**Kick-off: folding heavy-lift hexacopter**

Our line and mast crews carry tools, pulling ropes and sensor pods up to places that vehicles can't reach. We want our own folding six-rotor utility drone to lift them. We'll build 50 a year for our depots.

**Payload and flight**
- It lifts 16 kg. Our carriers attach with four M5 screws on 230 x 100 mm, hang up to 280 mm deep and leave a 180 mm wide opening for a camera.
- It runs on two of our stock 6S 22 Ah packs in series, 44.4 V. Each is 200 x 91 x 64 mm and 2.5 kg, and is changed without tools.
- Fully loaded hover takes about 4.4 kW and lasts 8 minutes with 20% of the charge left.
- Full thrust is at least 1.7 times take-off weight, for gusts.
- The pilot gets a steady live picture, ahead and straight down.

**Handling**
- Ready to fly without payload, it weighs at most 25 kg, a two-person lift.
- It works from a 2.5 m pad. Folded, it fits a 1.2 m circle and stands under 750 mm high in the van.
- It folds by hand, with no tools or loose parts. Nothing swings when it is tilted 25 degrees.
- It survives a 3 g landing, fully loaded, on level ground.
- It works in light rain and dust.

**Service**
- Depots repair it with ordinary tools and standard metric fasteners and bearings, motor bearings included.
- Technicians can run the avionics from a 48 V bench supply with the motors dead.

**Cost and making**
Aim for a built cost under €12,000 without packs. We have a general machine shop with sheet metal, printing and assembly. Outside we can use moulders, foundries, forges, extruders, composite shops, heat treaters, platers and board makers.

**Design reasoning**

## The power aim sets the mass

At the 25 kg limit, take-off mass would be 41 kg. The ideal hover power of six 660 mm rotors (2.05 m² of disc) would then be 3.6 kW, which leaves too little of the 4.4 kW for losses. I aim for 20 kg, so 36 kg at take-off:

- Weight: 36 x 9.81 = 353 N, or 59 N a rotor.
- Ideal power: 353 N x 8.4 m/s = 3.0 kW, so 4.4 kW needs 67% overall efficiency.
- Full thrust: 120 N a rotor at 5,270 rpm, an estimate still to be tested.

The load cases are full thrust at 2 g and a landing at 3 g.

## Main choices

| Choice | Taken | Rejected, and why |
|---|---|---|
| Propeller | 26 inch, axes 800 mm apart | 22 inch: ideal power 3.5 kW, needs 79% efficiency. 30 inch with the same 140 mm gap: 2.57 m span, off the pad |
| Stowing | Arms fold flat, 110° | Plug-off arms: loose parts. Folding down: an opened arm drops |
| Hinge load | End faces drawn together by a threaded sleeve | Pin alone: 239 MPa in its bushes |
| Arm tube | 35 x 1.5 mm | 25 x 1.5 mm: bends 15 mm at full thrust, against 5 mm |
| Tube material | Aluminium | Carbon: saves about 1 kg and 4% of hover power, but costs more, and the cost aim decides |
| Tray support | Clamped to the legs | Posts from the body: about 180 mm long, beside legs that already pass the tray |

## Folding into 1.2 m

The hinges lie 427 mm from the centre. At 110° each motor axis comes to 481 mm, and with the motor's 47.5 mm radius the circle is 1,058 mm. A 90° fold would give 1,264 mm and miss the limit. Folded motor axes stand 481 mm apart, less than a propeller's diameter, so the blades fold as well.

Left free, folded blades and their rotor would turn when the drone is tilted. A hook-and-loop strap on each arm holds them. It takes 170 mm round the arm, through its own eye, so that it can't get lost, and 310 mm round arm and blades; 550 mm leaves 70 mm to close it. For flight it is wound three times round the arm, 39 mm below the blades.

## A hinge that opens by hand

Full thrust puts 120 N x 373 mm = 45 N m on the hinge. The lock sleeve is a union nut, M40 x 1.5. It screws on the fork, and its cone pulls the tongue's end face against the fork's. Opened, it parks on the outer tube, where an O-ring grips it.

Only an unlocked arm hangs on the 5 mm pin. Its estimated 4.9 N m press the acetal bushes with 6 x 4,900 / (5 x 15²) = 26 MPa. The bushes are tight on the pin. About 3 N m of friction is expected, against 4.9 x sin 25° = 2.1 N m.

At the arm socket's mouth the tube sees 120 N x 588 mm = 71 N m, or 56 MPa. The socket's slit collar grips it with two M3 screws. Two 3 mm plates, 42 mm apart, take the moment as a couple of 1.7 kN.

## Hanging 22 kg between the legs

Packs, tray, bay and payload come to about 22 kg. The packs lie in a tray on four leg clamps, with the equipment bay bolted beneath. The payload's clinch nuts sit close to the bay's end walls, because 1.5 mm sheet is limp in its middle. The bay's underside is 320 mm above the ground. The tray has no hooks for leads or light gear, as crews might hang a load on them.

In a 3 g landing each leg takes 265 N. The legs splay by 18°, so the lever at the leg socket's mouth is 151 mm: 40 N m, or 107 MPa in a 20 x 1.5 mm tube, plus 3 MPa of compression, even if the tray ties nothing. 6061-T6 yields at about 240 MPa.

## Motors the depot can rebuild

A finished motor would save machined pieces. I buy only the wound stator and the magnets, and put them in our own base and bell on two 6001 bearings, which the depot can replace. The bearings are rated near 5 kN, against 120 N of thrust.

| Axis | Needed | Available |
|---|---|---|
| Rotor, hover | about 1.8 N m (estimate) | 2 N m rated |
| Rotor, full thrust | 1.8 x 120 / 59 = 3.7 N m (estimate) | 60 A x 0.068 N m/A = 4.1 N m |
| Fold and lock | hand | hand |
| Camera pan, roll, tilt | 0, 0.014, 0.006 N m to hold the head against gravity (estimate) | 0.02, 0.04, 0.015 N m rated |

The drive is direct, without reducer or brake. At 140 rpm/V, 5,270 rpm takes 38 V before losses.

## Pieces at 50 a year

| Pieces | Material | Process and what it asks |
|---|---|---|
| Centre and avionics plates | phenolic laminate | routed; flat, rounded inner corners |
| Arm, leg and skid tubes | 6061-T6 | sawn, drilled in jigs; the outer tubes' ends are turned to lead the O-ring on |
| Arm sockets, posts, controller cases, propeller hubs and adapters | 6061-T6 | milled; cutter radii in pockets |
| Motor mounts | 6061-T6 | sawn from extrusion, then bored and milled |
| Forks, tongues, sleeves, motor bases, bells, leg sockets, pillars | 6061-T6 | turned, milled where needed |
| Motor shafts | 420 stainless | turned, hardened, ground |
| Flux rings | S235 | turned |
| Hinge and blade bushes | acetal; 303 stainless | turned |
| Blades, two hands | PA6-GF30 | injection moulded; draft, even walls |
| Tray and bay | 5052-H32 | laser-cut and bent |
| Motor covers; hub straps | 5052-H32; 6061-T6 | laser-cut |
| Board box, saddles, caps, tees, clamps, antenna holders | PA12 | powder printed; no tooling |
| Canopy | ABS | vacuum formed; 3° draft |
| Circuit boards | FR4 | bought to our layout |

Only the blades justify injection moulds: 300 of each hand a year, which must match in weight for balance.

Bought in are the gimbal camera, video link, flight controller, radio, satellite receiver, plugs, fuses and fasteners.

## Leads from packs to rotors

Each pack has its own plug, and a 200 A fuse links them. A 6 AWG pair runs through an anti-spark plug, the main switch, to a fused distribution board under the nose. Six 12 AWG pairs run along the arms to the controllers, which sit in the propellers' downwash. The leads bow out at each hinge so that it can fold. A separate 48 V lead feeds only the avionics, through a diode and a 5 A fuse.

## Assembly and service

1. Screw sockets, posts and standoffs to the bottom plate. Add the distribution board, avionics, top plate and leg sockets.
2. Build each skid with its legs and tray clamps, and push it up into the leg sockets.
3. Fit the bay under the tray, and the tray on the clamps.
4. Build each arm aside with its motor, controller and blade strap. Push it into its socket, clamp it and plug it in.
5. Fit canopy, propellers and packs.

An arm comes off as a unit. The bearings are push fits, and the wave washer keeps their outer rings on their steps. A drift, a vice and a puller are meant to change them; retaining compound would take heat and a press.

## Check against the brief

| Target | Verdict |
|---|---|
| 16 kg on four M5, 230 x 100 mm | pattern met; bay floor to be load-tested |
| Carrier 280 mm deep | met, 320 mm |
| 180 mm camera opening | sweep estimated at 136 mm; to be tested |
| Stock packs, no tools | met: straps and plugs |
| Hover at 4.4 kW | probably missed: 6 x 1.8 N m at 3,700 rpm is 4.2 kW at the shafts, which leaves only 5% for motors, controllers and leads, and they usually lose 10% or more. The drone must be lighter or its blades better; by how much has to be worked out and tested |
| 8 minutes | 0.8 x 22 Ah / 100 A = 10.6 minutes; to be tested |
| Thrust 1.7 times weight | 720 / 353 = 2.0, to be tested; missed for more than seconds, as the fuse may blow |
| Mass 25 kg | met by estimate, 20 kg; weigh the first build |
| 2.5 m pad | met, 2.26 m |
| 1.2 m circle, 750 mm high | met, 1.06 m and 654 mm |
| Hand folding, no loose parts | met |
| Nothing swings at 25° tilt | missed: the unpowered camera can turn. The bay needs a captive catch for it, clear of the head's sweep and the view; its form has to be worked out. Folded blades and rotors are strapped; arms to be tested, as acetal may relax |
| 3 g landing | legs met at 110 MPa; whole gear to be tested |
| Rain and dust | missed until bearings and bay are sealed; then to be tested |
| Live picture ahead and down | down met by the camera's range; ahead missed, as the main plug's leads loop low in front of the lens. The loop must move up or aside, out of the view; a run that doesn't bend these thick leads too sharply has to be worked out. The 48 V lead must be stowed; steadiness to be tested |
| Depot repair | missed in part: bonded hinges and potted controllers are exchanged whole. Will the depots accept that? Changing bearings with ordinary tools is to be tested |
| Bench supply, motors dead | met |
| €12,000 | not costed; aluminium tube and printed nylon serve it, but the sum has to be made before release |

Weak spots, all still open:
- Full throttle draws about 310 A through a 200 A fuse, so it may last only seconds. If it blows, every rotor stops. The link needs a fuse that carries 310 A until the packs are empty; its rating, and the heavier leads and plugs this may take, have to be worked out. The model that follows has neither this fuse, nor the catches for camera and sleeves, nor the plug's new loop, and can't be released without them.
- Hover uses most of the motors' rated torque, 1.8 of 2 N m by estimate. Their heat in a loaded hover is to be measured; if it is too high, they need a larger stator.
- Whether a hand-tight sleeve keeps the hinge faces shut at 45 N m is to be tested. One that works loose leaves its arm on the pin alone, so each needs a catch against unscrewing. That is missed: the catch must hold at whatever angle the sleeve comes tight, and clear the leads; its form has to be worked out.
- The motors are open to rain and dust. The bay is open at its corners, along a 3 mm gap under the tray and at the tray's strap slots. The motors need sealed bearings, 6001-2RS, and the bay needs these openings sealed; neither is in the model yet.
- The bearings' outer rings may creep in their seats when the aluminium is warm; to be tested.
- A blade strap that comes undone in flight can reach the rotor. Whether it stays wound in the downwash is to be tested. Its end also needs a keeper, which is still to be designed.
- Nothing holds an open, parked rotor from turning. The blade strap holds it only while folded, so wind can still turn it on the pad. Must it be held there too? That is a question for the crews.

design.py (build123d, millimetres) builds the pieces and their assembly, and ends with product, the parts list, where each made piece names the folder of its shop programs. Its other words: bodies: what moves as one, the first standing still; joins: how the copies of a body hold; joints: a tree, each at 0 in the pose drawn; stops: copies that meet at the end of a range; couples: gears, screws, belts and cables; cables: drawn only; order: each copy with the way it comes from, and how far; show: about six seconds of the product at work; carries: the load of its use; yearly: how many are made in a year; spec: the ratings, loads, sizes and flows of such a product; drives: what moves each axis; tools: tool points with their payload; balances: it walks, flies, swims or balances. Part 1 of 3:

FILE: design.py
"""Folding heavy-lift hexacopter: 1600 mm wheelbase, 26 inch propellers, 12S supply."""

import functools
import math

from build123d import *


# ---- Layout
ARMS = range(6)
ARM_STEP = 60
ARM_Z = 560
MOTOR_R = 800
PROP_ANGLES = (93, 51, 128, 95, 80, 78)
SENSE = (-1, 1, -1, 1, -1, 1)  # +1 turns anticlockwise, seen from above
LEAD_SIDE = (1, -1, 1, -1, 1, -1)  # the side of each arm on which its power leads run
NOSE_ARMS = (4, 5)
ANTENNA_ARMS = (1, 4)
POST_SIDES = (1, 4)  # the canopy is screwed on at tail and nose
CLEAR = {2.5: 2.9, 3: 3.4, 4: 4.5, 5: 5.5, 8: 9}
PITCH = {2.5: 0.45, 3: 0.5, 4: 0.7, 5: 0.8, 8: 1.25}
LEAD_IN = 0.5
PRESS = 0.02  # what a hole for a dowel pin lacks of its size
SLIT_W, SAW_D = 2, 63  # the slit of a clamp, and the saw that cuts it

PLATE_T, PLATE_GAP = 3, 42
FLOOR_Z = ARM_Z - PLATE_GAP / 2 - PLATE_T
DECK_Z = ARM_Z + PLATE_GAP / 2
PLATE_CORNER, PLATE_SIDE, PLATE_FLAT = 170, 152, 29
WELL_R, WELL_ROUND = 90, 15
STANDOFF_R = 98
POST_R, POST_BACK, POST_W, POST_SCREW, POST_SIDE_SCREW = 147, 142, 10, 9, 18
POST_HOLE_Z = (-8, 0)  # the tail's screw lies lower than the nose's, so that the canopy goes on one way only
SOCKET_R, SOCKET_BODY, SOCKET_FLANGE, SOCKET_L = 134, 38, 54, 78
SOCKET_W, SOCKET_CHAMFER, COLLAR_D = 46, 8, 41
SOCKET_SCREWS = [(x, y) for x in (7, 30) for y in (-18, 18)]
SOCKET_BOLT, SOCKET_STOP, SOCKET_EYE, SOCKET_TAP = 18.5, 6, 31, 10
WAIST_L, WAIST_DEEP, WAIST_ROUND = 14, 3.5, 3.5
COLLAR_LUG_W, COLLAR_LUG_TOP, COLLAR_BLEND = 12, 29.5, 3.2
COLLAR_SCREWS, COLLAR_SCREW_Z, COLLAR_SLIT_END = (60, 72), 25.5, 46

# ---- Canopy
CANOPY_Z, CANOPY_DRAFT = 537, 3
CANOPY_WALL = 1.9  # 3 mm sheet as it is drawn
CANOPY_CORNER, CANOPY_SIDE, CORNER_FLAT, SIDE_FLAT = 176, 158, 33, 30
RIDGE_H, ROOF_SLOPE, EAVE_ROUND, SKIRT_ROUND = 72, 0.1, 7, 12
CHEVRON = ((-156, 57, 1), (0, 63, 33), (180, 53.5, 152))  # y, height of its floor, half width of its floor
WEDGE = ((2, 62, 0.5), (36, 69, 1.5), (140, 69, 33), (151, 54, 54))  # y, height, half width of its top
FLANK_RUN = 1.4
NOTCH_W, NOTCH_H, NOTCH_ROUND = 58, 45, 4
VENT_Y, VENT_L, VENT_W = -6, 38, 3
MEMBRANE = (46, 9, 0.3)  # under the vent; it passes air to the barometer and keeps rain out
WASHER_T = 1

TUBE_D = 35
TUBE_WALL, TUBE_SEAT, PLUG_D = 1.5, 35.1, 31.8
HINGE_R, FOLD = 427, 110
NOSE_D, FORK_L, TONGUE_L, CONE = 38, 16, 13, 1.6
THREAD_D, THREAD_PITCH, THREAD_L = 40, 1.5, 10  # M40 x 1.5 on the fork, greased
PIVOT_Y, PIVOT_D, PIVOT_L, EYE_R, EYE_BLEND, EYE_ROOM = 12.5, 5, 22, 5.5, 3.2, 8.5
PIVOT_HOLE = 4.97  # H7: the fork grips its m6 pin harder than the bushes do, so that the arm turns on the bushes
TONGUE_T, FORK_GAP, FORK_DEEP = 15, 16.1, 6.8  # the eye's height carries an unlocked arm's weight
BUSH_D, BUSH_L, BUSH_PRESS, BUSH_FLANGE_D, BUSH_FLANGE_T = 7, 7.3, 0.03, 9, 0.5
BUSH_BORE = 4.99  # tight on the pin: about 3 N m of friction keeps a folded arm where it is put
FORK_END, TONGUE_END, PLUG_BORE, PLUG_WEB = -50, 58, 27, 14
FORK_BOLT, TONGUE_BOLT = -33, 50
SLEEVE_D, SLEEVE_L = 45, 34
SLEEVE_BORE, SLEEVE_LIP, SLEEVE_THREAD, RELIEF_D, RELIEF_L, SLEEVE_TRAVEL = 38.4, 35.4, 11, 40.4, 3, 28
RING_CORD, GROOVE_AT, GROOVE_W, GROOVE_D = 2, 30, 2.6, 38.3  # O-ring 35 x 2 in the sleeve's lip
RING_LEAD_L, RING_LEAD_ANGLE, RING_LEAD_ROUND = 1.2, 20, 1  # lead-in for the O-ring on both ends of the outer tube, ISO 3601-2
FLUTES, FLUTE_D, FLUTE_DEEP, FLUTE_L = 14, 8, 0.8, 28
INNER_START, INNER_END = SOCKET_R + SOCKET_STOP, HINGE_R - FORK_L
OUTER_START = HINGE_R + TONGUE_L

# ---- Motor mount; from here on x runs from the motor's axis and z from the arm's
MOUNT_IN, MOUNT_OUT, MOUNT_D = -26, 39, 41
RAIL_W, RAIL_TOP, RAIL_SCREW_X, RAIL_SCREW_Z = 22, 31, 16, 23.5
RAIL_GAP, RAIL_GAP_Z = 24, 26.5
RAIL_POCKET_X, RAIL_POCKET_L, RAIL_POCKET_W, RAIL_POCKET_Z = 29, 14, 16, 20
LUG_W, LUG_LOW, LUG_OUT, LUG_SCREWS, LUG_SCREW_Z = 12, -30, 20, (-16, 6), -25
CAP_L, CAP_SPIGOT, CAP_CUP, CAP_SCREW = 11, 14, 34, 32
MOUNT_SCREW, MOUNT_SCREW_HOLE, MOUNT_SCREW_PILOT = -20, 4.1, 3.1  # a screw in each side keeps the motor upright on its tube
OUTER_END = MOTOR_R + MOUNT_OUT

# ---- Motor
MOTOR_D, MOTOR_TOP, COVER_T, COVER_EYE, COVER_SCREW_R = 94, 67, 1.5, 36, 39
BASE_D, BASE_RIM, BASE_FLOOR, BASE_CONE = 95, 31.5, 33, 28
CHEEK_D, CHEEK_W, CHEEK_LOW, CHANNEL_W = 58, 34, 18.5, 22.1
VENT_R, VENT_D, VENT_ANGLES, WIRE_NOTCH_X, WIRE_NOTCH_W = 37, 10, (35, 62, 90, 118, 145), -31, 18
STATOR_D, STATOR_BORE, STATOR_Z, STATOR_H, SLOTS, END_TURN = 81, 56, 37, 20, 36, 2.4
CARRIER_TOP, CARRIER_HOLE_R, CARRIER_HOLE_D, CARRIER_HOLES = 55, 21, 9, (55, 90, 125)
BEARING_D, BEARING_W, SHAFT_D, BEARING_STEP = 28, 8, 12, 25  # bearing 6001
RING_D, FLUX_Z, BELL_Z = 92, 34, 60
RING_GROOVES, RING_GROOVE_W, RING_GROOVE_DEEP = (40.5, 46.5, 52.5), 1, 0.3
WINDING_ROOM_D, WINDING_ROOM_Z = 58, 61.5  # the bell is hollowed to 2 mm over the end turns
FLUX_BORE, POLES, MAGNET_T = 88, 42, 3
BELL_RIM, SPIGOT_L, SPIGOT_BORE, SPOKES, SPOKE_W, BELL_HUB, WINDOW_ROUND = 63.5, 2.5, 84, 6, 7, 39, 3.2
BELL_BOSS, BELL_NOSE, SEAT_D, SEAT_PRESS, WAVE_T = 20, 17, 13, 0.03, 0.6
HEAD_D, HEAD_H, SHAFT_END, SHIM_T, CLIP_D, CLIP_T = 16, 2, 27.5, 0.5, 10, 1.2  # E-clip DIN 6799
PHASE_Y, PHASE_X, PHASE_Z = (-5.5, 0, 5.5), -39, 31

# ---- Propeller
ADAPTER_D, ADAPTER_T, ADAPTER_PCD, KEY_L, KEY_W, KEY_H = 35, 3.5, 25, 19, 8, 10
HUB_Z = MOTOR_TOP + ADAPTER_T
HUB_L, HUB_W, JAW_T, BLOCK_L, STRAP_T = 70, 20, 7, 23.6, 3
KEY_ROOM, HUB_SCREW_SEAT, HUB_SCREW_ROOM = 10.3, 13.2, 8  # a sunk M4 screw draws the hub down on the adapter's flange
BLADE_X, ROOT_D, ROOT_T = 24, 24, 9  # a blade pulls 1.7 kN at full speed: 14 MPa beside the hole, 57 at its edge, and half of that in hover
ROOT_CORE, ROOT_WEB, CORE_DRAFT = (15.6, 19.6), 3.6, 2  # a groove in each face keeps the eye's walls thin enough to mould
ROOT_DRAFT, GATE_FLAT = 0.15, 0.6  # the gate lies on a flat at the eye's end, so that its vestige turns clear of the hub
ROOT_BUSH_D, ROOT_BUSH_BORE, ROOT_HOLE = 8, 5.1, 8.1
ROOT_WASHER, ROOT_SPRING_GAP = (8.4, 16, 0.5), 0.7  # bore, size and thickness of a nylon washer; the spring washer's fitted height
CROSS_X, CROSS_Z = 5.5, 6
ROOT_FACE = ROOT_T / 2 + ROOT_WASHER[2]
JAW_GAP = 2 * ROOT_FACE + ROOT_SPRING_GAP
BLADE_Z = HUB_Z + JAW_T + ROOT_FACE
# station, leading edge, trailing edge, twist, thickness, rise
BLADE = ((4, 10, -10, 0, 6.6, 0), (12, 11, -11, 0, 6.5, 0), (21, 11, -15, 7, 6, 0.2), (33, 11.5, -26, 15, 4.8, 0.8), (48, 12.5, -36, 20, 4.5, 1.4),
         (70, 13.5, -36, 20, 4.5, 1.8), (110, 14, -30, 17.5, 4.2, 2.2), (160, 13, -23, 14, 3.6, 2.6), (210, 11, -18, 11.5, 3, 3), (255, 8, -14, 10, 2.4, 3.4),
         (288, 4.5, -11.5, 9, 1.9, 3.7), (306, 0, -10, 8.5, 1.4, 4))
CAMBER = 0.04
TRAILING_T = 0.9  # blunt enough to fill in the mould

# ---- Speed controller
ESC_R, ESC_L, ESC_W, ESC_Z, ESC_BODY, ESC_H = 641, 95, 37, 20, 13, 17.5
ESC_WALL, ESC_ROOM, ESC_ROUND, ESC_MOUTH_W, ESC_MOUTH_H = 2.5, 11.5, 3.5, 20, 10.5
FIN, FIN_GAP, FIN_ROWS, FIN_COLUMNS = 2.9, 2.5, 7, 10
ESC_LAND, ESC_TIE_X, ESC_TIE_GROOVE, ESC_TIE_Z = 16, 35, 6, 14
SADDLE_W, SADDLE_LOW = 40, -8
SILL_PLAY, SILL_BACK, SILL_W, SILL_H = 0.3, 2.5, 24, 1
ESC_BOARD_L, ESC_BOARD_W, ESC_BOARD_T, THERMAL_T, ESC_PAD_X = 88, 30, 1.6, 0.5, 39.5
ESC_SCREWS = [(x, y) for x in (-40.5, 40.5) for y in (-11.5, 11.5)]
ESC_FACE_Z, ESC_PARTS_H = ESC_Z + ESC_ROOM - THERMAL_T - ESC_BOARD_T, 2.1
CAN_D, CAN_L, CAN_X, CAN_Y, CAN_GAP = 10, 20, -8, 9, 6  # four capacitors lie in two rows under the board's low parts
CAN_PITCH, CAN_WIRE, CAN_FOOT, CAN_FOOT_L = 5, 0.8, 1.7, 2.6
CAN_Z = ESC_FACE_Z - ESC_PARTS_H - CAN_D / 2
TIE_W, TIE_T, TIE_HEAD, TIE_RS = 4.6, 1.2, (7, 4.5), (494, 511)
BLADE_STRAP_X, BLADE_STRAP_W, BLADE_STRAP_T = -43.2, 10, 4.5  # three turns, beside the controller's inner tie
POWER_D, SIGNAL_D, PHASE_D, MAIN_D, COAX_D = 4.5, 4.5, 3.5, 8.5, 1.8
POWER_AT, SIGNAL_AT = (64, 49), 90  # degrees round the tube
PLUG_R, PLUG_AT, PLUG_L, PLUG_W, PLUG_T = 371, 28, 36, 16, 8
HOLDER_L, HOLDER_W, HOLDER_LOW, HOLDER_SHELL = 30, 24, -34, 2
ANTENNA_L, ANTENNA_W, ANTENNA_T, ANTENNA_ROOT = 96, 16, 8, 8

# ---- Landing gear; s runs up the leg from the skid's axis
TRACK, LEG_Y, SPLAY = 560, 62, 18
LEG_D, LEG_WALL, LEG_SEAT, PRINT_SEAT = 20, 1.5, 20.1, 20.3
SKID_L, FOAM_D, FOAM_L, FOAM_BORE = 500, 36, 140, 19.5
SKID_BREAK = 0.3  # the skid's ends lie open in their sleeves, so their edges are broken
SKID_Z = FOAM_D / 2
LEG_START, LEG_L = 12, 512
TEE_D, TEE_L, TEE_H, TEE_BOLT = 27, 32, 42, 30
LEG_SOCKET_D, LEG_SOCKET_S, LEG_BOLT, LEG_TAP, LEG_WASHER_T, LEG_DOWEL_Y, LEG_DOWEL_IN = 28, 490, 497, 15.5, 2, 8.5, 5.5
LEG_SLIT, LEG_SAW_D = 28, 80
PILLAR_D, PILLAR_BORE = 18, 8.5
LEG_TOP = (FLOOR_Z - SKID_Z) / math.cos(math.radians(SPLAY))
LEG_TOP_X = TRACK / 2 - (FLOOR_Z - SKID_Z) * math.tan(math.radians(SPLAY))
CLAMP_S, CLAMP_L, CLAMP_D, LEDGE_T, LEDGE_W, LEDGE_IN = 332, 32, 29, 8, 30, 133
CLAMP_BOLT = CLAMP_S + 12
MARKER_T = 0.3

# ---- Tray, bay and packs
TRAY_Z, TRAY_T, TRAY_W, TRAY_D, TRAY_BEND = 360, 2.5, 280, 194, 2.5
WALL_W, WALL_H = 205, 30
WALL_SLOTS = ((42, 25, 24), (33, 17.5, 22), (37, 10, 22))  # x, z, length
WALL_WINDOW = ((52, 20.5), (62, 20.5), (62, 8.5))
EAR_X, EAR_W, TRAY_SCREW_X, TRAY_SCREW_Y = 150, 32, 142, 10
TRAY_WINDOWS = [(x, y) for x in (-62, 0, 62) for y in (-50, 50)]
TRAY_WINDOW = (48, 56, 8)
TRAY_WIRE, TRAY_WIRE_D = (114, 0), 12
BAY_W, BAY_D, BAY_H, BAY_T, BAY_BEND = 256, 170, 37, 1.5, 1.5
BAY_FLANGE, BAY_FLANGE_L, BAY_SCREW_X, BAY_SCREW_Y = 16, 92, 138, 38
BAY_BREAK = 0.25  # the brush breaks the cut edges of its flanges and corners
BAY_Z = TRAY_Z - TRAY_T - BAY_H
BAY_WIRE, BAY_WIRE_D = (-58, -66), 10
PAYLOAD_NUTS = [(x, y) for x in (-115, 115) for y in (-50, 50)]  # the payload is screwed to four M5 nuts, close to the bay's walls and centred under the rotors
CLINCH_D, CLINCH_H, CLINCH_HOLE, CLINCH_SHANK = 8.7, 2, 6.4, 0.9
STUB_AT, STUB_D, STUB_L, STUB_NECK, STUB_HOLE = (-70, 70), 10, 55, 8, 6.5  # the video antenna, behind the payload
SMA_D, SMA_PITCH = 6.35, 0.706  # SMA, 1/4-36
PACK_L, PACK_W, PACK_H, PACK_Y, PACK_RIB, PAD_T = 200, 91, 64, 50, 45, 3
MAIN_PLUG_SIZE, MAIN_POLE, SHORE_PLUG_SIZE = (20, 30, 15), 7.5, (20, 28, 13)
PACK_SOCKET_Y, PACK_SOCKET_DEEP, PLUG_GRIP = 27, 8, 0.05
FUSE, FUSE_AT = (22, 64, 20), (-137, 0)
BELT_W, BELT_T, BELT_Y, BELT_X = 38, 1.5, 42, 102

# ---- Gimbal camera; z runs from the bay's underside
CAMERA_AT, CAMERA_SCREW = (0, -28), 14  # so far back that the head pans clear of the main plug and its leads
CAMERA_LOOP_R, CAMERA_LOOP_Z, CAMERA_LOOP_ANGLE = 12, -19, -30  # its lead loops outside the head's sweep, and comes back above it
GIMBAL_PLATE, GIMBAL_TOP_T, GIMBAL_BASE_T, DAMPER_D, DAMPER_H = (40, 26), 6, 2, 8, 6
DAMPERS = [(x, y) for x in (-14, 14) for y in (-8, 8)]
PAN_D, PAN_Z, YOKE_W, YOKE_T, GIMBAL_GAP = 20, -18, 12, 4, 0.3
ROLL_D, ROLL_Z, ROLL_FRONT, ROLL_SEAM, ROLL_BACK, ROLL_ANGLE = 30, -65, -25, 5, 18, -35
TILT_Y, TILT_X, TILT_D = -10, 17.5, 14
CAMERA, CAMERA_LOW, LENS_D, LENS_L = (27, 36, 42), 10, 22, 12

# ---- Distribution board and avionics
BOX_Y, BOX_W, BOX_D, BOX_H, BOX_WALL = -70, 78, 80, 36, 2
BOARD_W, BOARD_D, BOARD_T, BOARD_GAP = 70, 72, 2, 10
BOARD_HOLES = [(x, y) for x in (-30, 30) for y in (-31, 31)]
BRANCH_X, BRANCH_PITCH = 29.5, 17
BRANCH_GAP, BRANCH_PIN, BRANCH_SOCKET_L, BRANCH_PLUG_L, BRANCH_NOSE = 7.2, 4.5, 12, 22, (7, 14, 6)  # XT60
MAIN_X, MAIN_Y, SHORE_Y, FEED_Y, BAY_FEED_Y, FEED_X = 5.75, -6, -25, 24, 31, 2.5
WINDOW, WINDOW_Y, WINDOW_LIP = (36, 35), -17.5, 1.5  # the plugs of the two thick leads pass through it
BOARD_Z = FLOOR_Z - BOARD_GAP - BOARD_T
VOLTS, HOVER_AMPS, LIMIT_AMPS = 44.4, 100, 60  # the limit is that of each controller
SHORE_D, FEED_D = 20, 2
GROMMET_T, GROMMET_SLIT, GROMMET_GRIP = 2, 0.5, 0.9  # its holes are so much of their leads
SHELF_W, SHELF_D, SHELF_T, SHELF_GAP = 120, 84, 2, 10
SHELF_HOLES = [(x, y) for x in (-52, 52) for y in (-34, 34)]
SHELF_Z = FLOOR_Z + PLATE_T + SHELF_GAP
TAPE_T = 1
PILOT, PILOT_AT = (70, 46, 16), (0, 12)
MODULE, MODULE_AT = (50, 22, 12), (0, -28)
RECEIVER, RECEIVER_AT = (30, 44, 12), (112, 0)
GNSS_D, GNSS_H, GNSS_AT = 42, 14, (0, 122)  # at the tail, where 100 A in the leads disturbs the compass by 3 uT
LAMP, LAMP_AT, LAMP_WIRE = (28, 28, 10), (0, 124), (0, 70)
LINK, LINK_AT = (90, 56, 24), (0, 10)
LOW = (Align.CENTER, Align.CENTER, Align.MIN)
HIGH = (Align.CENTER, Align.CENTER, Align.MAX)


def polar(r, angle):
    return r * math.cos(math.radians(angle)), r * math.sin(math.radians(angle))


def tan(angle):
    return math.tan(math.radians(angle))


def drill(at, along, d, depth):
    """Cuts a hole from a point, along a direction."""
    with Locations(Plane(at, z_dir=along)):
        Cylinder(d / 2, depth, align=LOW, mode=Mode.SUBTRACT)


def star_outline(corner, corner_flat, side, side_flat):
    """Six corner flats toward the arms, and six sides drawn in between them."""
    sector = [Vector(corner, -corner_flat), Vector(corner, corner_flat), *(Vector(side, y).rotate(Axis.Z, ARM_STEP / 2) for y in (-side_flat, side_flat))]
    return [tuple(p.rotate(Axis.Z, ARM_STEP * k))[:2] for k in ARMS for p in sector]


def round_the_arms(spots, turn=0):
    return [tuple(Vector(p).rotate(Axis.Z, ARM_STEP * k + turn))[:2] for k in ARMS for p in spots]


LEG_HOLES = [(s * LEG_TOP_X, s * y) for s in (1, -1) for y in (-LEG_Y, LEG_Y)]
# Holes that both centre plates share, by thread size
PLATE_HOLES = {3: round_the_arms([(STANDOFF_R, 0), (POST_R, 0)], ARM_STEP / 2), 4: round_the_arms([(SOCKET_R + x, y) for x, y in SOCKET_SCREWS]),
               5: round_the_arms([(SOCKET_R + SOCKET_BOLT, 0)]), 8: LEG_HOLES}
LEG_DOWELS = [(x, y + math.copysign(LEG_DOWEL_Y, x)) for x, y in LEG_HOLES]
BOX_HOLES = [(x, BOX_Y + y) for x, y in BOARD_HOLES]
FLOOR_WIRES, FLOOR_WIRE_D = [(0, BOX_Y + FEED_Y), LAMP_WIRE], 12


# ================================================================ Centre body
def centre_plate():
    with BuildSketch() as plate:
        Polygon(*star_outline(PLATE_CORNER, PLATE_FLAT, PLATE_SIDE, PLATE_FLAT), align=None)
        fillet(plate.vertices(), 6)
        for d, spots in PLATE_HOLES.items():
            with Locations(*spots):
                Circle(CLEAR[d] / 2, mode=Mode.SUBTRACT)
    return plate.sketch


def make_bottom_plate():
    with BuildPart() as plate:
        extrude(centre_plate(), PLATE_T)
        for d, spots in ((3.1, LEG_DOWELS), (CLEAR[3], BOX_HOLES + SHELF_HOLES), (FLOOR_WIRE_D, FLOOR_WIRES)):
            with Locations(*spots):
                Hole(d / 2)
    return plate.part


def make_top_plate():
    with BuildPart() as plate:
        extrude(centre_plate(), PLATE_T)
        with BuildSketch() as well:
            RegularPolygon(WELL_R, len(ARMS))
            fillet(well.vertices(), WELL_ROUND)
        extrude(amount=PLATE_T, mode=Mode.SUBTRACT)
    return plate.part


def make_avionics_plate():
    with BuildPart() as plate:
        with BuildSketch():
            RectangleRounded(SHELF_W, SHELF_D, 8)
            with Locations(*SHELF_HOLES):
                Circle(CLEAR[3] / 2, mode=Mode.SUBTRACT)
        extrude(amount=SHELF_T)
    return plate.part


def collar_outline():
    with BuildSketch() as outline:
        Circle(COLLAR_D / 2)
        Rectangle(COLLAR_LUG_W, COLLAR_LUG_TOP, align=(Align.CENTER, Align.MIN))
        fillet([v for v in outline.vertices() if COLLAR_D / 4 < v.Y < COLLAR_D / 2], COLLAR_BLEND)
    return outline.sketch


COLLAR_SAW_Z = TUBE_SEAT / 2 - 1 + SAW_D / 2


def make_arm_socket():
    """Two screws draw the slit collar shut on the tube; the bolt behind it only clocks the arm."""
    with BuildPart() as socket:
        with BuildSketch() as plan:
            Rectangle(SOCKET_BODY, SOCKET_W, align=(Align.MIN, Align.CENTER))
            with Locations(*[(SOCKET_BOLT, s * SOCKET_W / 2) for s in (1, -1)]):
                RectangleRounded(WAIST_L, 2 * WAIST_DEEP, WAIST_ROUND - 0.01, mode=Mode.SUBTRACT)
        extrude(amount=PLATE_GAP / 2, both=True)
        with BuildSketch(Plane.YZ.offset(SOCKET_BODY)) as flange:
            Rectangle(SOCKET_W, PLATE_GAP)
            chamfer(flange.vertices(), SOCKET_CHAMFER)
        extrude(amount=SOCKET_FLANGE - SOCKET_BODY)
        with BuildSketch(Plane.YZ.offset(SOCKET_FLANGE)):
            add(collar_outline())
        extrude(amount=SOCKET_L - SOCKET_FLANGE)
        drill((SOCKET_L, 0, 0), (-1, 0, 0), TUBE_SEAT, SOCKET_L - SOCKET_STOP)
        drill((0, 0, 0), (1, 0, 0), SOCKET_EYE, SOCKET_STOP)
        chamfer(socket.edges().group_by(Axis.X)[-1], LEAD_IN)
        with BuildSketch(Plane.XZ):
            with Locations((COLLAR_SLIT_END + SOCKET_L / 2, COLLAR_SAW_Z)):
                SlotCenterToCenter(SOCKET_L, SAW_D)
        extrude(amount=SLIT_W / 2, both=True, mode=Mode.SUBTRACT)
        for x in COLLAR_SCREWS:
            drill((x, -COLLAR_LUG_W, COLLAR_SCREW_Z), (0, 1, 0), CLEAR[3], 2 * COLLAR_LUG_W)
        for s in (1, -1):
            for x, y in SOCKET_SCREWS:
                drill((x, y, s * PLATE_GAP / 2), (0, 0, -s), 4, SOCKET_TAP)
        drill((SOCKET_BOLT, 0, PLATE_GAP / 2), (0, 0, -1), 5.1, PLATE_GAP)
    return socket.part


def skirt_at(z, inset=0):
    """How far a side of the canopy stands from the centre, z above its rim."""
    return CANOPY_SIDE - inset - z * tan(CANOPY_DRAFT)


POST_FACE = skirt_at(ARM_Z - CANOPY_Z, CANOPY_WALL) - POST_R
SKIRT_NORMAL = Vector(1, 0, tan(CANOPY_DRAFT)).normalized()
TAIL_HOLE, NOSE_HOLE = [Vector(POST_FACE - z * tan(CANOPY_DRAFT), 0, z) for z in POST_HOLE_Z]
CANOPY_HOLES = [[v.rotate(Axis.Z, ARM_STEP * (k + 0.5)) for v in (hole + Vector(POST_R, 0, ARM_Z - CANOPY_Z), SKIRT_NORMAL)] for k, hole in zip(POST_SIDES, (TAIL_HOLE, NOSE_HOLE))]


def make_canopy_post(hole=NOSE_HOLE):
    half, lean = PLATE_GAP / 2, PLATE_GAP / 2 * tan(CANOPY_DRAFT)
    with BuildPart() as post:
        with BuildSketch(Plane.XZ):
            Polygon((POST_BACK - POST_R, -half), (POST_FACE + lean, -half), (POST_FACE - lean, half), (POST_BACK - POST_R, half), align=None)
        extrude(amount=POST_W / 2, both=True)
        for s in (1, -1):
            drill((0, 0, s * half), (0, 0, -s), 3, POST_SCREW)
        drill(hole, -SKIRT_NORMAL, 3, POST_SIDE_SCREW)
    return post.part


def make_tail_post():
    return make_canopy_post(TAIL_HOLE)


@functools.cache
def canopy_body(inset, below=0):
    """The canopy's outside, or with an inset the room under it: a gabled roof with a sunk chevron and a raised wedge."""
    ridge = RIDGE_H - inset
    with BuildPart() as body:
        with BuildSketch(Plane.XY.offset(-below)) as rim:
            Polygon(*star_outline(CANOPY_CORNER, CORNER_FLAT, CANOPY_SIDE, SIDE_FLAT), align=None)
            offset(amount=below * tan(CANOPY_DRAFT) - inset - 1e-3, kind=Kind.INTERSECTION)
            fillet(rim.vertices(), SKIRT_ROUND + EAVE_ROUND - inset)
        extrude(amount=ridge + below + 1, taper=CANOPY_DRAFT)
        with BuildSketch(Plane.YZ) as gable:
            Polygon((-200, -below), (200, -below), (200, ridge - 200 * ROOF_SLOPE), (0, ridge), (-200, ridge - 200 * ROOF_SLOPE), align=None)
            fillet(gable.vertices().sort_by(Axis.Y)[-1], 30 - inset)
        extrude(amount=200, both=True, mode=Mode.INTERSECT)
        roof = [f for f in body.faces() if f.normal_at().Z > 0.9]
        eaves = [e for f in roof for e in f.edges() if sum(e in g.edges() for g in roof) == 1]
        fillet(eaves, EAVE_ROUND - inset)
        for y, floor, half in CHEVRON:
            with BuildSketch(Plane.XZ.offset(-y)):
                foot, top = half + inset / 3, half + inset / 3 + 16 * FLANK_RUN
                Polygon((-foot, floor - inset), (foot, floor - inset), (top, floor - inset + 16), (-top, floor - inset + 16), align=None)
        loft(ruled=True, mode=Mode.SUBTRACT)
        for y, high, half in WEDGE:
            with BuildSketch(Plane.XZ.offset(-y + inset / 2 * (y > 100))):
                top = max(half - inset / 3, 0.2)
                foot = top + (high - 52) * FLANK_RUN
                Polygon((-foot, 52 - inset), (foot, 52 - inset), (top, high - inset), (-top, high - inset), align=None)
        loft(ruled=True)
    return body.part


def make_canopy():
    with BuildPart() as canopy:
        add(canopy_body(0))
        add(canopy_body(CANOPY_WALL, 1), mode=Mode.SUBTRACT)
        for k in ARMS:
            with BuildSketch(Plane.YZ.rotated((0, 0, ARM_STEP * k)).offset(CANOPY_CORNER - 14)):
                RectangleRounded(NOTCH_W, 2 * NOTCH_H, NOTCH_ROUND)
            extrude(amount=20, mode=Mode.SUBTRACT)
        for at, normal in CANOPY_HOLES:
            drill(at - normal, normal, CLEAR[3], 5)
        with BuildSketch(Plane.XY.offset(RIDGE_H)):
            with Locations((0, VENT_Y)):
                SlotOverall(VENT_L, VENT_W)
        extrude(amount=-15, mode=Mode.SUBTRACT)
    return canopy.part


# ================================================================ Arms
def tube(d, wall, length, holes):
    """A tube along x with cross holes (x, the way they run, size)."""
    with BuildPart() as part:
        with BuildSketch(Plane.YZ):
            Circle(d / 2)
            Circle(d / 2 - wall, mode=Mode.SUBTRACT)
        extrude(amount=length)
        for x, way, size in holes:
            drill(Vector(x, 0, 0) - Vector(way) * d, way, size, 2 * d)
    return part.part


X, Y, Z = (1, 0, 0), (0, 1, 0), (0, 0, 1)
INNER_HOLES = ((SOCKET_BOLT - SOCKET_STOP, Z, 5.1), (HINGE_R + FORK_BOLT - INNER_START, Y, 4.1))
OUTER_HOLES = ((TONGUE_BOLT - TONGUE_L, Y, 4.1), (MOTOR_R + MOUNT_SCREW - OUTER_START, Y, MOUNT_SCREW_PILOT), (MOTOR_R + CAP_SCREW - OUTER_START, Y, 3.1))


def make_inner_tube():
    return tube(TUBE_D, TUBE_WALL, INNER_END - INNER_START, INNER_HOLES)


def make_outer_tube():
    """A cone at each end leads the sleeve's greased O-ring on: the inner one at assembly, the outer one when the ring is renewed."""
    r, bore, length = TUBE_D / 2, TUBE_D / 2 - TUBE_WALL, OUTER_END - OUTER_START
    tip = r - RING_LEAD_L * tan(RING_LEAD_ANGLE)
    with BuildPart() as part:
        with BuildSketch() as wall:
            Polygon((0, bore), (length, bore), (length, tip), (length - RING_LEAD_L, r), (RING_LEAD_L, r), (0, tip), align=None)
            fillet(wall.vertices().group_by(Axis.Y)[-1], RING_LEAD_ROUND)
        revolve(axis=Axis.X)
        for x, way, size in OUTER_HOLES:
            drill(Vector(x, 0, 0) - Vector(way) * TUBE_D, way, size, 2 * TUBE_D)
    return part.part


def knuckle_plan(side):
    """A hinge half from above: its end face, its eye and the slope on which it stops when folded. side -1 is the fork."""
    slope = Vector(*polar(20, 90 - FOLD / 2))
    with BuildSketch() as plan:
        Polygon(*[(side * x, y) for x, y in ((0, -25), (90, -25), (90, PIVOT_Y + slope.Y), (slope.X, PIVOT_Y + slope.Y), (0, PIVOT_Y))][::side], align=None)
        with Locations((0, PIVOT_Y)):
            Circle(EYE_R)
        fillet([v for v in plan.vertices() if abs((Vector(v) - Vector(0, PIVOT_Y)).length - EYE_R) < 1e-3 and (side * v.X > 1 or v.Y < PIVOT_Y - 1)], EYE_BLEND)
    return plan.sketch


def turned(profile, axis=Axis.Z, mode=Mode.ADD):
    """Adds a body of revolution from (radius, place along the axis) points."""
    with BuildSketch(Plane.XZ, mode=Mode.PRIVATE) as section:
        with BuildLine():
            Polyline(*[p if axis == Axis.Z else p[::-1] for p in profile], close=True)
        make_face()
    revolve(section.sketch, axis, mode=mode)


THREAD_END = THREAD_L - FORK_L
FORK_PLUG = ((PLUG_D / 2 - 1, FORK_END), (PLUG_D / 2, FORK_END + 1), (PLUG_D / 2, -FORK_L), (NOSE_D / 2, -FORK_L), (THREAD_D / 2, 1 - FORK_L))
FORK_NOSE = ((THREAD_D / 2, THREAD_END - 1), (NOSE_D / 2, THREAD_END), (NOSE_D / 2, EYE_R))
TONGUE_PLUG = ((NOSE_D / 2, TONGUE_L - CONE), (NOSE_D / 2 - CONE, TONGUE_L), (PLUG_D / 2, TONGUE_L), (PLUG_D / 2, TONGUE_END - 1), (PLUG_D / 2 - 1, TONGUE_END))


def fork_slot():
    with BuildSketch() as slot:
        with Locations((PIVOT_Y - EYE_ROOM + 15, 0)):
            SlotCenterToCenter(30, FORK_GAP)
    return slot.sketch


def make_hinge_fork():
    with BuildPart() as fork:
        turned(((0, FORK_END), *FORK_PLUG, *FORK_NOSE, (0, EYE_R)), Axis.X)
        drill((FORK_END, 0, 0), X, PLUG_BORE, -FORK_END - PLUG_WEB)
        extrude(knuckle_plan(-1), 25, both=True, mode=Mode.INTERSECT)
        with BuildSketch(Plane.YZ.offset(-FORK_DEEP)):
            add(fork_slot())
        extrude(amount=20, mode=Mode.SUBTRACT)
        drill((0, PIVOT_Y, 20), (0, 0, -1), PIVOT_HOLE, 40)
        drill((FORK_BOLT, -20, 0), Y, 4.1, 40)
    return fork.part


def make_hinge_tongue():
    with BuildPart() as tongue:
        turned(((0, -EYE_R), (NOSE_D / 2, -EYE_R), *TONGUE_PLUG, (0, TONGUE_END)), Axis.X)
        drill((TONGUE_END, 0, 0), (-1, 0, 0), PLUG_BORE, TONGUE_END - PLUG_WEB)
        extrude(knuckle_plan(1), 25, both=True, mode=Mode.INTERSECT)
        for s in (1, -1):
            drill((0, PIVOT_Y, s * TONGUE_T / 2), (0, 0, s), 2 * EYE_ROOM, 20)
        drill((0, PIVOT_Y, 20), (0, 0, -1), BUSH_D, 40)
        drill((TONGUE_BOLT, -20, 0), Y, 4.1, 40)
    return tongue.part


def make_hinge_bush():
    r = (BUSH_D + BUSH_PRESS) / 2
    with BuildPart() as bush:
        turned(((BUSH_BORE / 2, -BUSH_L), (r - 0.3, -BUSH_L), (r, 0.3 - BUSH_L), (r, 0), (BUSH_FLANGE_D / 2, 0), (BUSH_FLANGE_D / 2, BUSH_FLANGE_T), (BUSH_BORE / 2, BUSH_FLANGE_T)))
    return bush.part


SLEEVE_CONE = [(d / 2, FORK_L + TONGUE_L - CONE + (NOSE_D - d) / 2) for d in (SLEEVE_BORE, SLEEVE_LIP)]
SLEEVE_GROOVES = ((SLEEVE_THREAD, RELIEF_L, RELIEF_D), (GROOVE_AT, GROOVE_W, GROOVE_D))


def make_lock_sleeve():
    """A union nut: it screws on the fork, and its cone draws the tongue's end face against the fork's."""
    r, lip = SLEEVE_D / 2, SLEEVE_LIP / 2
    with BuildPart() as sleeve:
        turned(((THREAD_D / 2 + 0.3, 0), (r - LEAD_IN, 0), (r, LEAD_IN), (r, SLEEVE_L - 1), (r - 1, SLEEVE_L), (lip + LEAD_IN, SLEEVE_L), (lip, SLEEVE_L - LEAD_IN), *SLEEVE_CONE[::-1],
                (SLEEVE_BORE / 2, SLEEVE_THREAD), (THREAD_D / 2, SLEEVE_THREAD), (THREAD_D / 2, 0.3)))
        for start, width, d in SLEEVE_GROOVES:
            drill((0, 0, start), Z, d, width)
        with PolarLocations(r + FLUTE_D / 2 - FLUTE_DEEP, FLUTES):
            Cylinder(FLUTE_D / 2, FLUTE_L, align=LOW, mode=Mode.SUBTRACT)
    return sleeve.part


def mount_outline():
    with BuildSketch() as outline:
        Circle(MOUNT_D / 2)
        Rectangle(RAIL_W, RAIL_TOP, align=(Align.CENTER, Align.MIN))
        Rectangle(LUG_W, -LUG_LOW, align=(Align.CENTER, Align.MAX))
        fillet([v for v in outline.vertices() if abs(Vector(v).length - MOUNT_D / 2) < 1e-3 and abs(v.Y) > 1], 1)
        fillet(outline.vertices().group_by(Axis.Y)[0], 1.5)
    return outline.sketch


def make_motor_mount():
    with BuildPart() as mount:
        with BuildSketch(Plane.YZ.offset(MOUNT_IN)):
            add(mount_outline())
            Circle(TUBE_SEAT / 2, mode=Mode.SUBTRACT)
            Rectangle(SLIT_W, -LUG_LOW, align=(Align.CENTER, Align.MAX), mode=Mode.SUBTRACT)
        extrude(amount=MOUNT_OUT - MOUNT_IN)
        with Locations((LUG_OUT, 0, -MOUNT_D / 2)):
            Box(40, 2 * LUG_W, 20, align=(Align.MIN, Align.CENTER, Align.MAX), mode=Mode.SUBTRACT)
        with Locations((0, 0, RAIL_GAP_Z)):
            Box(RAIL_GAP, 2 * RAIL_W, 10, align=LOW, mode=Mode.SUBTRACT)
        with BuildSketch(Plane.XY.offset(RAIL_POCKET_Z)):
            with Locations((RAIL_POCKET_X, 0)):
                RectangleRounded(RAIL_POCKET_L, RAIL_POCKET_W, 4.5)
        extrude(amount=15, mode=Mode.SUBTRACT)
        for s in (1, -1):
            drill((s * RAIL_SCREW_X, -20, RAIL_SCREW_Z), Y, 4, 40)
        for x in LUG_SCREWS:
            drill((x, -20, LUG_SCREW_Z), Y, CLEAR[4], 40)
        drill((CAP_SCREW, -25, 0), Y, 3.1, 50)
        drill((MOUNT_SCREW, -25, 0), Y, MOUNT_SCREW_HOLE, 50)
    return mount.part


def make_end_cap():
    r = PLUG_D / 2 - 0.1
    with BuildPart() as cap:
        turned(((10, -CAP_SPIGOT), (r - 1, -CAP_SPIGOT), (r, 1 - CAP_SPIGOT), (r, 0), (MOUNT_D / 2, 0), (MOUNT_D / 2, CAP_L - 1), (MOUNT_D / 2 - 1, CAP_L), (CAP_CUP / 2, CAP_L),
                (CAP_CUP / 2, 2), (0, 2), (0, 0), (10, 0)), Axis.X)
        with BuildSketch(Plane.XZ):
            with Locations((CAP_L / 2, 0)):
                SlotOverall(15, 3.5, rotation=90)
        extrude(amount=25, both=True, mode=Mode.SUBTRACT)
        drill((CAP_SCREW - MOUNT_OUT, -25, 0), Y, 2.3, 50)
    return cap.part


# ================================================================ Motor
def both_sides(r, angles):
    return [polar(r, s * a) for s in (1, -1) for a in angles]


SEAT_R, CARRIER_R = BEARING_D / 2, STATOR_BORE / 2 - 0.02  # the bearings are a push fit, so that a drift gets them out
BASE_UNDER = ((CHEEK_D / 2, CHEEK_LOW), (CHEEK_D / 2, BASE_CONE), (BASE_D / 2, BASE_RIM))
BASE_OVER = ((BASE_D / 2, BASE_FLOOR), (CARRIER_R + 2, BASE_FLOOR), (CARRIER_R + 2, STATOR_Z), (CARRIER_R, STATOR_Z), (CARRIER_R, CARRIER_TOP - LEAD_IN), (CARRIER_R - LEAD_IN, CARRIER_TOP))
UPPER_SEAT = ((SEAT_R + LEAD_IN, CARRIER_TOP), (SEAT_R, CARRIER_TOP - LEAD_IN), (SEAT_R, CARRIER_TOP - BEARING_W), (BEARING_STEP / 2, CARRIER_TOP - BEARING_W))
LOWER_SEAT = ((BEARING_STEP / 2, RAIL_TOP + BEARING_W), (SEAT_R, RAIL_TOP + BEARING_W), (SEAT_R, RAIL_TOP + LEAD_IN), (SEAT_R + LEAD_IN, RAIL_TOP), (SEAT_R + LEAD_IN, CHEEK_LOW))
BASE_VENTS = both_sides(VENT_R, VENT_ANGLES)
CARRIER_POCKETS = both_sides(CARRIER_HOLE_R, CARRIER_HOLES) + [(s * CARRIER_HOLE_R, 0) for s in (1, -1)]


def wire_notch():
    with BuildSketch() as notch:
        with Locations((WIRE_NOTCH_X - 15, 0)):
            RectangleRounded(30, WIRE_NOTCH_W, 4.5)
    return notch.sketch


def make_motor_base():
    with BuildPart() as base:
        turned((*BASE_UNDER, *BASE_OVER, *UPPER_SEAT, *LOWER_SEAT))
        with Locations((0, 0, RAIL_TOP)):
            Box(2 * BASE_D, CHANNEL_W, 20, align=HIGH, mode=Mode.SUBTRACT)
        with Locations(*[(0, s * (CHEEK_W / 2 + 10), BASE_CONE) for s in (1, -1)]):
            Box(BASE_D, 20, 20, align=HIGH, mode=Mode.SUBTRACT)
        with Locations(*BASE_VENTS):
            Hole(VENT_D / 2)
        for x, y in CARRIER_POCKETS:
            drill((x, y, CARRIER_TOP), (0, 0, -1), CARRIER_HOLE_D, CARRIER_TOP - BASE_FLOOR)
        extrude(wire_notch(), STATOR_Z, mode=Mode.SUBTRACT)
        for s in (1, -1):
            drill((s * RAIL_SCREW_X, -20, RAIL_SCREW_Z), Y, CLEAR[4], 40)
    return base.part


@functools.cache
def make_stator_core():
    with BuildPart() as core:
        with BuildSketch(Plane.XY.offset(STATOR_Z)):
            Circle(STATOR_D / 2)
            with PolarLocations(35, SLOTS, 180 / SLOTS):
                Trapezoid(4.2, 8.4, 85, rotation=90, mode=Mode.SUBTRACT)
            with PolarLocations(STATOR_D / 2, SLOTS, 180 / SLOTS):
                Rectangle(4, 1.6, mode=Mode.SUBTRACT)
            Circle(STATOR_BORE / 2, mode=Mode.SUBTRACT)
        extrude(amount=STATOR_H)
    return core.part


def make_stator_winding():
    with BuildPart() as coil:
        with BuildSketch(Plane.YZ.offset(32)):
            with Locations((0, STATOR_Z + STATOR_H / 2)):
                RectangleRounded(5.3, STATOR_H + 2 * END_TURN, 2)
                Rectangle(2.8, STATOR_H, mode=Mode.SUBTRACT)
        extrude(amount=6.8)
    with BuildPart() as winding:
        with PolarLocations(0, SLOTS):
            add(coil.part)
        turned(((31, STATOR_Z - 2), (33, STATOR_Z - 2), (33, STATOR_Z - 0.5), (31, STATOR_Z - 0.5)))
        with Locations((PHASE_X, 0, PHASE_Z - 2)):
            Box(6, 15, STATOR_Z - PHASE_Z + 1, align=(Align.MIN, Align.CENTER, Align.MIN))
    return winding.part


def make_magnet_set():
    r = FLUX_BORE / 2 - 0.05
    with BuildPart() as magnets:
        turned(((r - MAGNET_T, STATOR_Z), (r, STATOR_Z), (r, STATOR_Z + STATOR_H), (r - MAGNET_T, STATOR_Z + STATOR_H)))
        with Locations((0, 0, STATOR_Z)), PolarLocations(r - MAGNET_T, POLES):
            Box(2 * MAGNET_T - 1, 1.2, STATOR_H, align=LOW, mode=Mode.SUBTRACT)
    return magnets.part


def make_flux_ring():
    r, bore = RING_D / 2, FLUX_BORE / 2
    with BuildPart() as ring:
        turned(((bore, FLUX_Z), (r - LEAD_IN, FLUX_Z), (r, FLUX_Z + LEAD_IN), (r, BELL_Z), (bore + LEAD_IN, BELL_Z), (bore, BELL_Z - LEAD_IN)))
        for z in RING_GROOVES:
            turned(((r - RING_GROOVE_DEEP, z), (r + 1, z), (r + 1, z + RING_GROOVE_W), (r - RING_GROOVE_DEEP, z + RING_GROOVE_W)), mode=Mode.SUBTRACT)
    return ring.part


COVER_Z = MOTOR_TOP - COVER_T
NOSE_Z = CARRIER_TOP + WAVE_T
ADAPTER_HOLES = [polar(ADAPTER_PCD / 2, 45 + 90 * i) for i in range(4)]
COVER_HOLES = [polar(COVER_SCREW_R, 360 / SPOKES * (i + 0.5)) for i in range(SPOKES)]


def bell_gaps(outer):
    """What lies between the bell's spokes, out to a diameter."""
    with BuildSketch() as gaps:
        Circle(outer / 2)
        Circle(BELL_HUB / 2, mode=Mode.SUBTRACT)
        with PolarLocations(MOTOR_D / 2, SPOKES, 180 / SPOKES):
            Rectangle(MOTOR_D, SPOKE_W, mode=Mode.SUBTRACT)
        fillet(gaps.vertices(), WINDOW_ROUND)
    return gaps.sketch


def make_rotor_bell():
    r, spigot = MOTOR_D / 2, FLUX_BORE / 2 - 0.02
    with BuildPart() as bell:
        turned(((SEAT_D / 2, NOSE_Z), (BELL_NOSE / 2, NOSE_Z), (BELL_BOSS / 2, NOSE_Z + 1.5), (BELL_BOSS / 2, BELL_Z),
                (WINDING_ROOM_D / 2, BELL_Z), (WINDING_ROOM_D / 2, WINDING_ROOM_Z), (SPIGOT_BORE / 2, WINDING_ROOM_Z), (SPIGOT_BORE / 2, BELL_Z - SPIGOT_L),
                (spigot, BELL_Z - SPIGOT_L), (spigot, BELL_Z), (r, BELL_Z), (r, COVER_Z), (COVER_EYE / 2 - 0.1, COVER_Z), (COVER_EYE / 2 - 0.1, MOTOR_TOP),
                (SEAT_D / 2 + LEAD_IN, MOTOR_TOP), (SEAT_D / 2, MOTOR_TOP - LEAD_IN)))
        extrude(bell_gaps(SPIGOT_BORE - 1), MOTOR_TOP, mode=Mode.SUBTRACT)
        with BuildSketch(Plane.XY.offset(BELL_RIM)):  # the fan's outlets
            add(bell_gaps(MOTOR_D + 14))
        extrude(amount=5, mode=Mode.SUBTRACT)
        with Locations(*ADAPTER_HOLES):
            Hole(3 / 2, 100)
        with Locations(*COVER_HOLES):
            Hole(2.5 / 2, 100)
    return bell.part

def make_motor_cover():
    with BuildPart() as cover:
        with BuildSketch():
            Circle(MOTOR_D / 2)
            Circle(COVER_EYE / 2, mode=Mode.SUBTRACT)
            with Locations(*COVER_HOLES):
                Circle(CLEAR[2.5] / 2, mode=Mode.SUBTRACT)
        extrude(amount=COVER_T)
    return cover.part


CLIP_TOP = RAIL_TOP - SHIM_T
CLIP_GROOVE = CLIP_T + 0.05


def make_motor_shaft():
    r, seat = SHAFT_D / 2, (SEAT_D + SEAT_PRESS) / 2
    with BuildPart() as shaft:
        turned(((0, SHAFT_END), (r - LEAD_IN, SHAFT_END), (r, SHAFT_END + LEAD_IN), (r, CLIP_TOP - CLIP_GROOVE), (CLIP_D / 2, CLIP_TOP - CLIP_GROOVE), (CLIP_D / 2, CLIP_TOP), (r, CLIP_TOP),
                (r, NOSE_Z + 0.5), (seat, NOSE_Z + 1.5), (seat, MOTOR_TOP), (HEAD_D / 2 - 0.02, MOTOR_TOP), (HEAD_D / 2 - 0.02, MOTOR_TOP + HEAD_H - LEAD_IN),
                (HEAD_D / 2 - LEAD_IN, MOTOR_TOP + HEAD_H), (0, MOTOR_TOP + HEAD_H)))
    return shaft.part


# ================================================================ Propeller
def make_prop_adapter():
    with BuildPart() as adapter:
        Cylinder(ADAPTER_D / 2, ADAPTER_T, align=LOW)
        with BuildSketch(Plane.XY.offset(ADAPTER_T)):
            SlotOverall(KEY_L - 0.1, KEY_W - 0.1)
        extrude(amount=KEY_H)
        chamfer(adapter.edges().group_by(Axis.Z)[-1], LEAD_IN)
        drill((0, 0, 0), Z, HEAD_D, HEAD_H + 0.2)
        drill((0, 0, 0), Z, 4, ADAPTER_T + KEY_H)
        with Locations(*[(x, y, ADAPTER_T) for x, y in ADAPTER_HOLES]):
            CounterSinkHole(CLEAR[3] / 2, 6.72 / 2, counter_sink_angle=90)
        for s in (1, -1):
            drill((s * CROSS_X, -10, ADAPTER_T + CROSS_Z), Y, CLEAR[3], 20)
    return adapter.part


BLOCK_H = JAW_T + JAW_GAP - 0.3


def make_prop_hub():
    with BuildPart() as hub:
        with BuildSketch():
            SlotOverall(HUB_L, HUB_W)
        extrude(amount=JAW_T)
        Box(BLOCK_L, HUB_W, BLOCK_H, align=LOW)
        with BuildSketch():
            SlotOverall(KEY_L, KEY_W)
        extrude(amount=KEY_ROOM, mode=Mode.SUBTRACT)
        with Locations((0, 0, BLOCK_H)):
            CounterBoreHole(CLEAR[4] / 2, HUB_SCREW_ROOM / 2, BLOCK_H - HUB_SCREW_SEAT)
        for s in (1, -1):
            drill((s * BLADE_X, 0, 0), Z, 5, JAW_T)
            drill((s * CROSS_X, -HUB_W, CROSS_Z), Y, 3.1, 2 * HUB_W)
    return hub.part


def make_hub_strap():
    with BuildPart() as strap:
        with BuildSketch():
            SlotOverall(HUB_L, HUB_W)
            with Locations((BLADE_X, 0), (-BLADE_X, 0)):
                Circle(5.3 / 2, mode=Mode.SUBTRACT)
            SlotOverall(KEY_L, KEY_W, mode=Mode.SUBTRACT)
        extrude(amount=STRAP_T)
    return strap.part


def make_blade_bush():
    """The bolt clamps the strap on this bush, so that only the spring washer presses the blade."""
    with BuildPart() as bush:
        Cylinder(ROOT_BUSH_D / 2, JAW_GAP, align=LOW)
        chamfer(bush.edges().group_by(Axis.Z)[-1], 0.3)
        Hole(ROOT_BUSH_BORE / 2)
    return bush.part


def blade_point(station, u, side):
    """A point of a blade section, u of the chord behind its leading edge, on the upper (+1), mean (0) or lower (-1) line."""
    x, lead, trail, twist, thick, rise = station
    shape = 1.485 * math.sqrt(u) - 0.63 * u - 1.758 * u**2 + 1.4215 * u**3 - 0.5185 * u**4
    camber = CAMBER * (lead - trail) * 4 * u * (1 - u) * min(twist / 6, 1)
    y = lead + (trail - lead) * u
    return Vector(x, y, rise + y * tan(twist) + camber + side * ((thick - 0.3 * TRAILING_T) * shape + TRAILING_T / 2 * u))


BLADE_STEPS = [(1 - math.cos(math.pi * i / 8)) / 2 for i in range(9)]
GATE_X = GATE_FLAT - ROOT_D / 2


def blade():
    with BuildPart() as part:
        for station in BLADE:
            with BuildSketch(Plane.YZ.offset(station[0])):
                points = [blade_point(station, u, 1) for u in BLADE_STEPS[::-1]] + [blade_point(station, u, -1) for u in BLADE_STEPS[1:]]
                with BuildLine():
                    skin = Spline(*[(p.Y, p.Z) for p in points])
                    Line(skin @ 1, skin @ 0)
                make_face()
        loft()
        turned(((0, -ROOT_T / 2), (ROOT_D / 2 - ROOT_DRAFT, -ROOT_T / 2), (ROOT_D / 2, 0), (ROOT_D / 2 - ROOT_DRAFT, ROOT_T / 2), (0, ROOT_T / 2)))
        with BuildSketch(Plane.XZ):
            Polygon((-ROOT_D, -ROOT_T / 2), (GATE_X + ROOT_DRAFT, -ROOT_T / 2), (GATE_X, 0), (GATE_X + ROOT_DRAFT, ROOT_T / 2), (-ROOT_D, ROOT_T / 2), align=None)
        extrude(amount=ROOT_D / 2, both=True, mode=Mode.SUBTRACT)
        Hole(ROOT_HOLE / 2)
        (inner, outer), lean = [d / 2 for d in ROOT_CORE], ROOT_T * tan(CORE_DRAFT)
        for s in (1, -1):
            turned(((inner, s * ROOT_WEB / 2), (outer, s * ROOT_WEB / 2), (outer + lean, s * ROOT_T), (inner - lean, s * ROOT_T)), mode=Mode.SUBTRACT)
    return part.part


def make_blade_ccw():
    return blade()


def make_blade_cw():
    with BuildPart() as part:
        add(mirror(blade(), Plane.XZ, mode=Mode.PRIVATE))
    return part.part


# ================================================================ Speed controller
FIN_FIELD = FIN_COLUMNS * (FIN + FIN_GAP) + FIN_GAP


def make_controller_case():
    with BuildPart() as case:
        with BuildSketch():
            RectangleRounded(ESC_L, ESC_W, ESC_ROUND)
        extrude(amount=ESC_LAND)
        with Locations((0, 0, ESC_BODY)):
            Box(FIN_FIELD, ESC_W, ESC_H, align=LOW, mode=Mode.SUBTRACT)
            with GridLocations(FIN + FIN_GAP, FIN + FIN_GAP, FIN_COLUMNS, FIN_ROWS):
                Box(FIN, FIN, ESC_H - ESC_BODY, align=LOW)
        with Locations(*[(s * ESC_TIE_X, 0, ESC_TIE_Z) for s in (1, -1)]):
            Box(ESC_TIE_GROOVE, ESC_W, 5, align=LOW, mode=Mode.SUBTRACT)
        with BuildSketch():
            RectangleRounded(ESC_L - 2 * ESC_WALL, ESC_W - 2 * ESC_WALL, ESC_ROUND)
        extrude(amount=ESC_ROOM, mode=Mode.SUBTRACT)
        Box(ESC_L, ESC_MOUTH_W, ESC_MOUTH_H, align=LOW, mode=Mode.SUBTRACT)
        with Locations(*ESC_SCREWS):
            Hole(2.5 / 2, ESC_H)
    return case.part


def board_blank(thickness):
    with BuildPart() as blank:
        with BuildSketch():
            RectangleRounded(ESC_BOARD_L, ESC_BOARD_W, 3)
            with Locations(*ESC_SCREWS):
                Circle(2.7 / 2, mode=Mode.SUBTRACT)
        extrude(amount=thickness)
    return blank.part


def make_controller_board():
    return board_blank(ESC_BOARD_T)


def make_thermal_pad():
    return board_blank(THERMAL_T)


def make_controller_saddle():
    with BuildPart() as saddle:
        with BuildSketch(Plane.YZ) as section:
            Polygon((-SADDLE_W / 2, SADDLE_LOW), (SADDLE_W / 2, SADDLE_LOW), (SADDLE_W / 2, 12), (ESC_W / 2, ESC_Z), (-ESC_W / 2, ESC_Z), (-SADDLE_W / 2, 12), align=None)
            Circle(TUBE_D / 2, mode=Mode.SUBTRACT)
            Rectangle(TUBE_D, TUBE_D, align=(Align.CENTER, Align.MAX), mode=Mode.SUBTRACT)
        extrude(amount=ESC_L / 2, both=True)
        with BuildSketch(Plane.XY.offset(ESC_Z)):  # sills that locate the case in its mouths
            for s in (1, -1):
                with Locations((s * (ESC_L - ESC_WALL - SILL_PLAY) / 2, 0)):
                    Rectangle(ESC_WALL + SILL_PLAY, ESC_MOUTH_W - 2 * SILL_PLAY)
                with Locations((s * (ESC_L / 2 - ESC_WALL - SILL_PLAY - SILL_BACK / 2), 0)):
                    Rectangle(SILL_BACK, SILL_W)
        extrude(amount=SILL_H)
        trough = 2 * CAN_L + CAN_GAP + 2
        for s in (1, -1):
            drill((CAN_X - trough / 2, s * CAN_Y, CAN_Z), X, CAN_D + 2 * SILL_PLAY, trough)
    return saddle.part


CANS = [Pos(CAN_X, s * CAN_Y, CAN_Z) * Rot(0, 0, turn) for s in (1, -1) for turn in (0, 180)]


@functools.cache
def make_bus_capacitor():
    """A lying can, with its leads bent up and laid flat on the board's pads."""
    rise = ESC_FACE_Z - CAN_Z
    with BuildPart() as can:
        turned(((0, CAN_GAP / 2), (CAN_D / 2, CAN_GAP / 2), (CAN_D / 2, CAN_GAP / 2 + CAN_L), (0, CAN_GAP / 2 + CAN_L)), Axis.X)
        with Locations(*[(CAN_FOOT - CAN_FOOT_L / 2, s * CAN_PITCH / 2, 0) for s in (1, -1)]):
            for z, length, height in ((-CAN_WIRE / 2, CAN_GAP / 2, CAN_WIRE), (0, CAN_WIRE, rise), (rise - CAN_WIRE, CAN_FOOT_L, CAN_WIRE)):
                with Locations((0, 0, z)):
                    Box(length, CAN_WIRE, height, align=(Align.MIN, Align.CENTER, Align.MIN))
    return can.part


def make_controller_potting():
    """It seals the hollow and both mouths, and holds the capacitors and the leads."""
    with BuildPart() as potting:
        with BuildSketch(Plane.XY.offset(ESC_Z + SILL_H)):
            RectangleRounded(ESC_L - 2 * ESC_WALL, ESC_W - 2 * ESC_WALL, ESC_ROUND)
        extrude(amount=ESC_ROOM - SILL_H)
        with Locations((0, 0, ESC_Z + SILL_H)):
            Box(ESC_L, ESC_MOUTH_W, ESC_MOUTH_H - SILL_H, align=LOW)
        with BuildSketch(Plane.XY.offset(ESC_FACE_Z - ESC_PARTS_H - 0.2)):  # it also runs between the board's parts
            RectangleRounded(ESC_BOARD_L, ESC_BOARD_W, 3)
        extrude(amount=ESC_ROOM, mode=Mode.SUBTRACT)
        with Locations(*CANS):
            add(make_bus_capacitor(), mode=Mode.SUBTRACT)
        for s, lead in ((-1, POWER_D), (1, PHASE_D)):
            for y in PHASE_Y:
                drill((s * (ESC_PAD_X - 3), y, ESC_FACE_Z - lead / 2), (s, 0, 0), lead, ESC_L / 2)
    return potting.part


def on_tube(angle, d):
    """Where a lead of that size lies on an arm tube, as y and z."""
    return polar((TUBE_D + d) / 2 + 0.2, angle)


def cable_tie(bundle, head=None):
    """A tie drawn tight round a bundle, with its head at a place or else below."""
    with BuildPart() as tie:
        with BuildSketch(Plane.YZ):
            loop = make_hull(bundle.edges(), mode=Mode.PRIVATE)
            offset(loop, TIE_T, mode=Mode.ADD)
            with Locations(head or (0, loop.bounding_box().min.Y - 0.5 - TIE_HEAD[1] / 2)):
                Rectangle(*TIE_HEAD)
            add(loop, mode=Mode.SUBTRACT)
        extrude(amount=TIE_W / 2, both=True)
    return tie.part
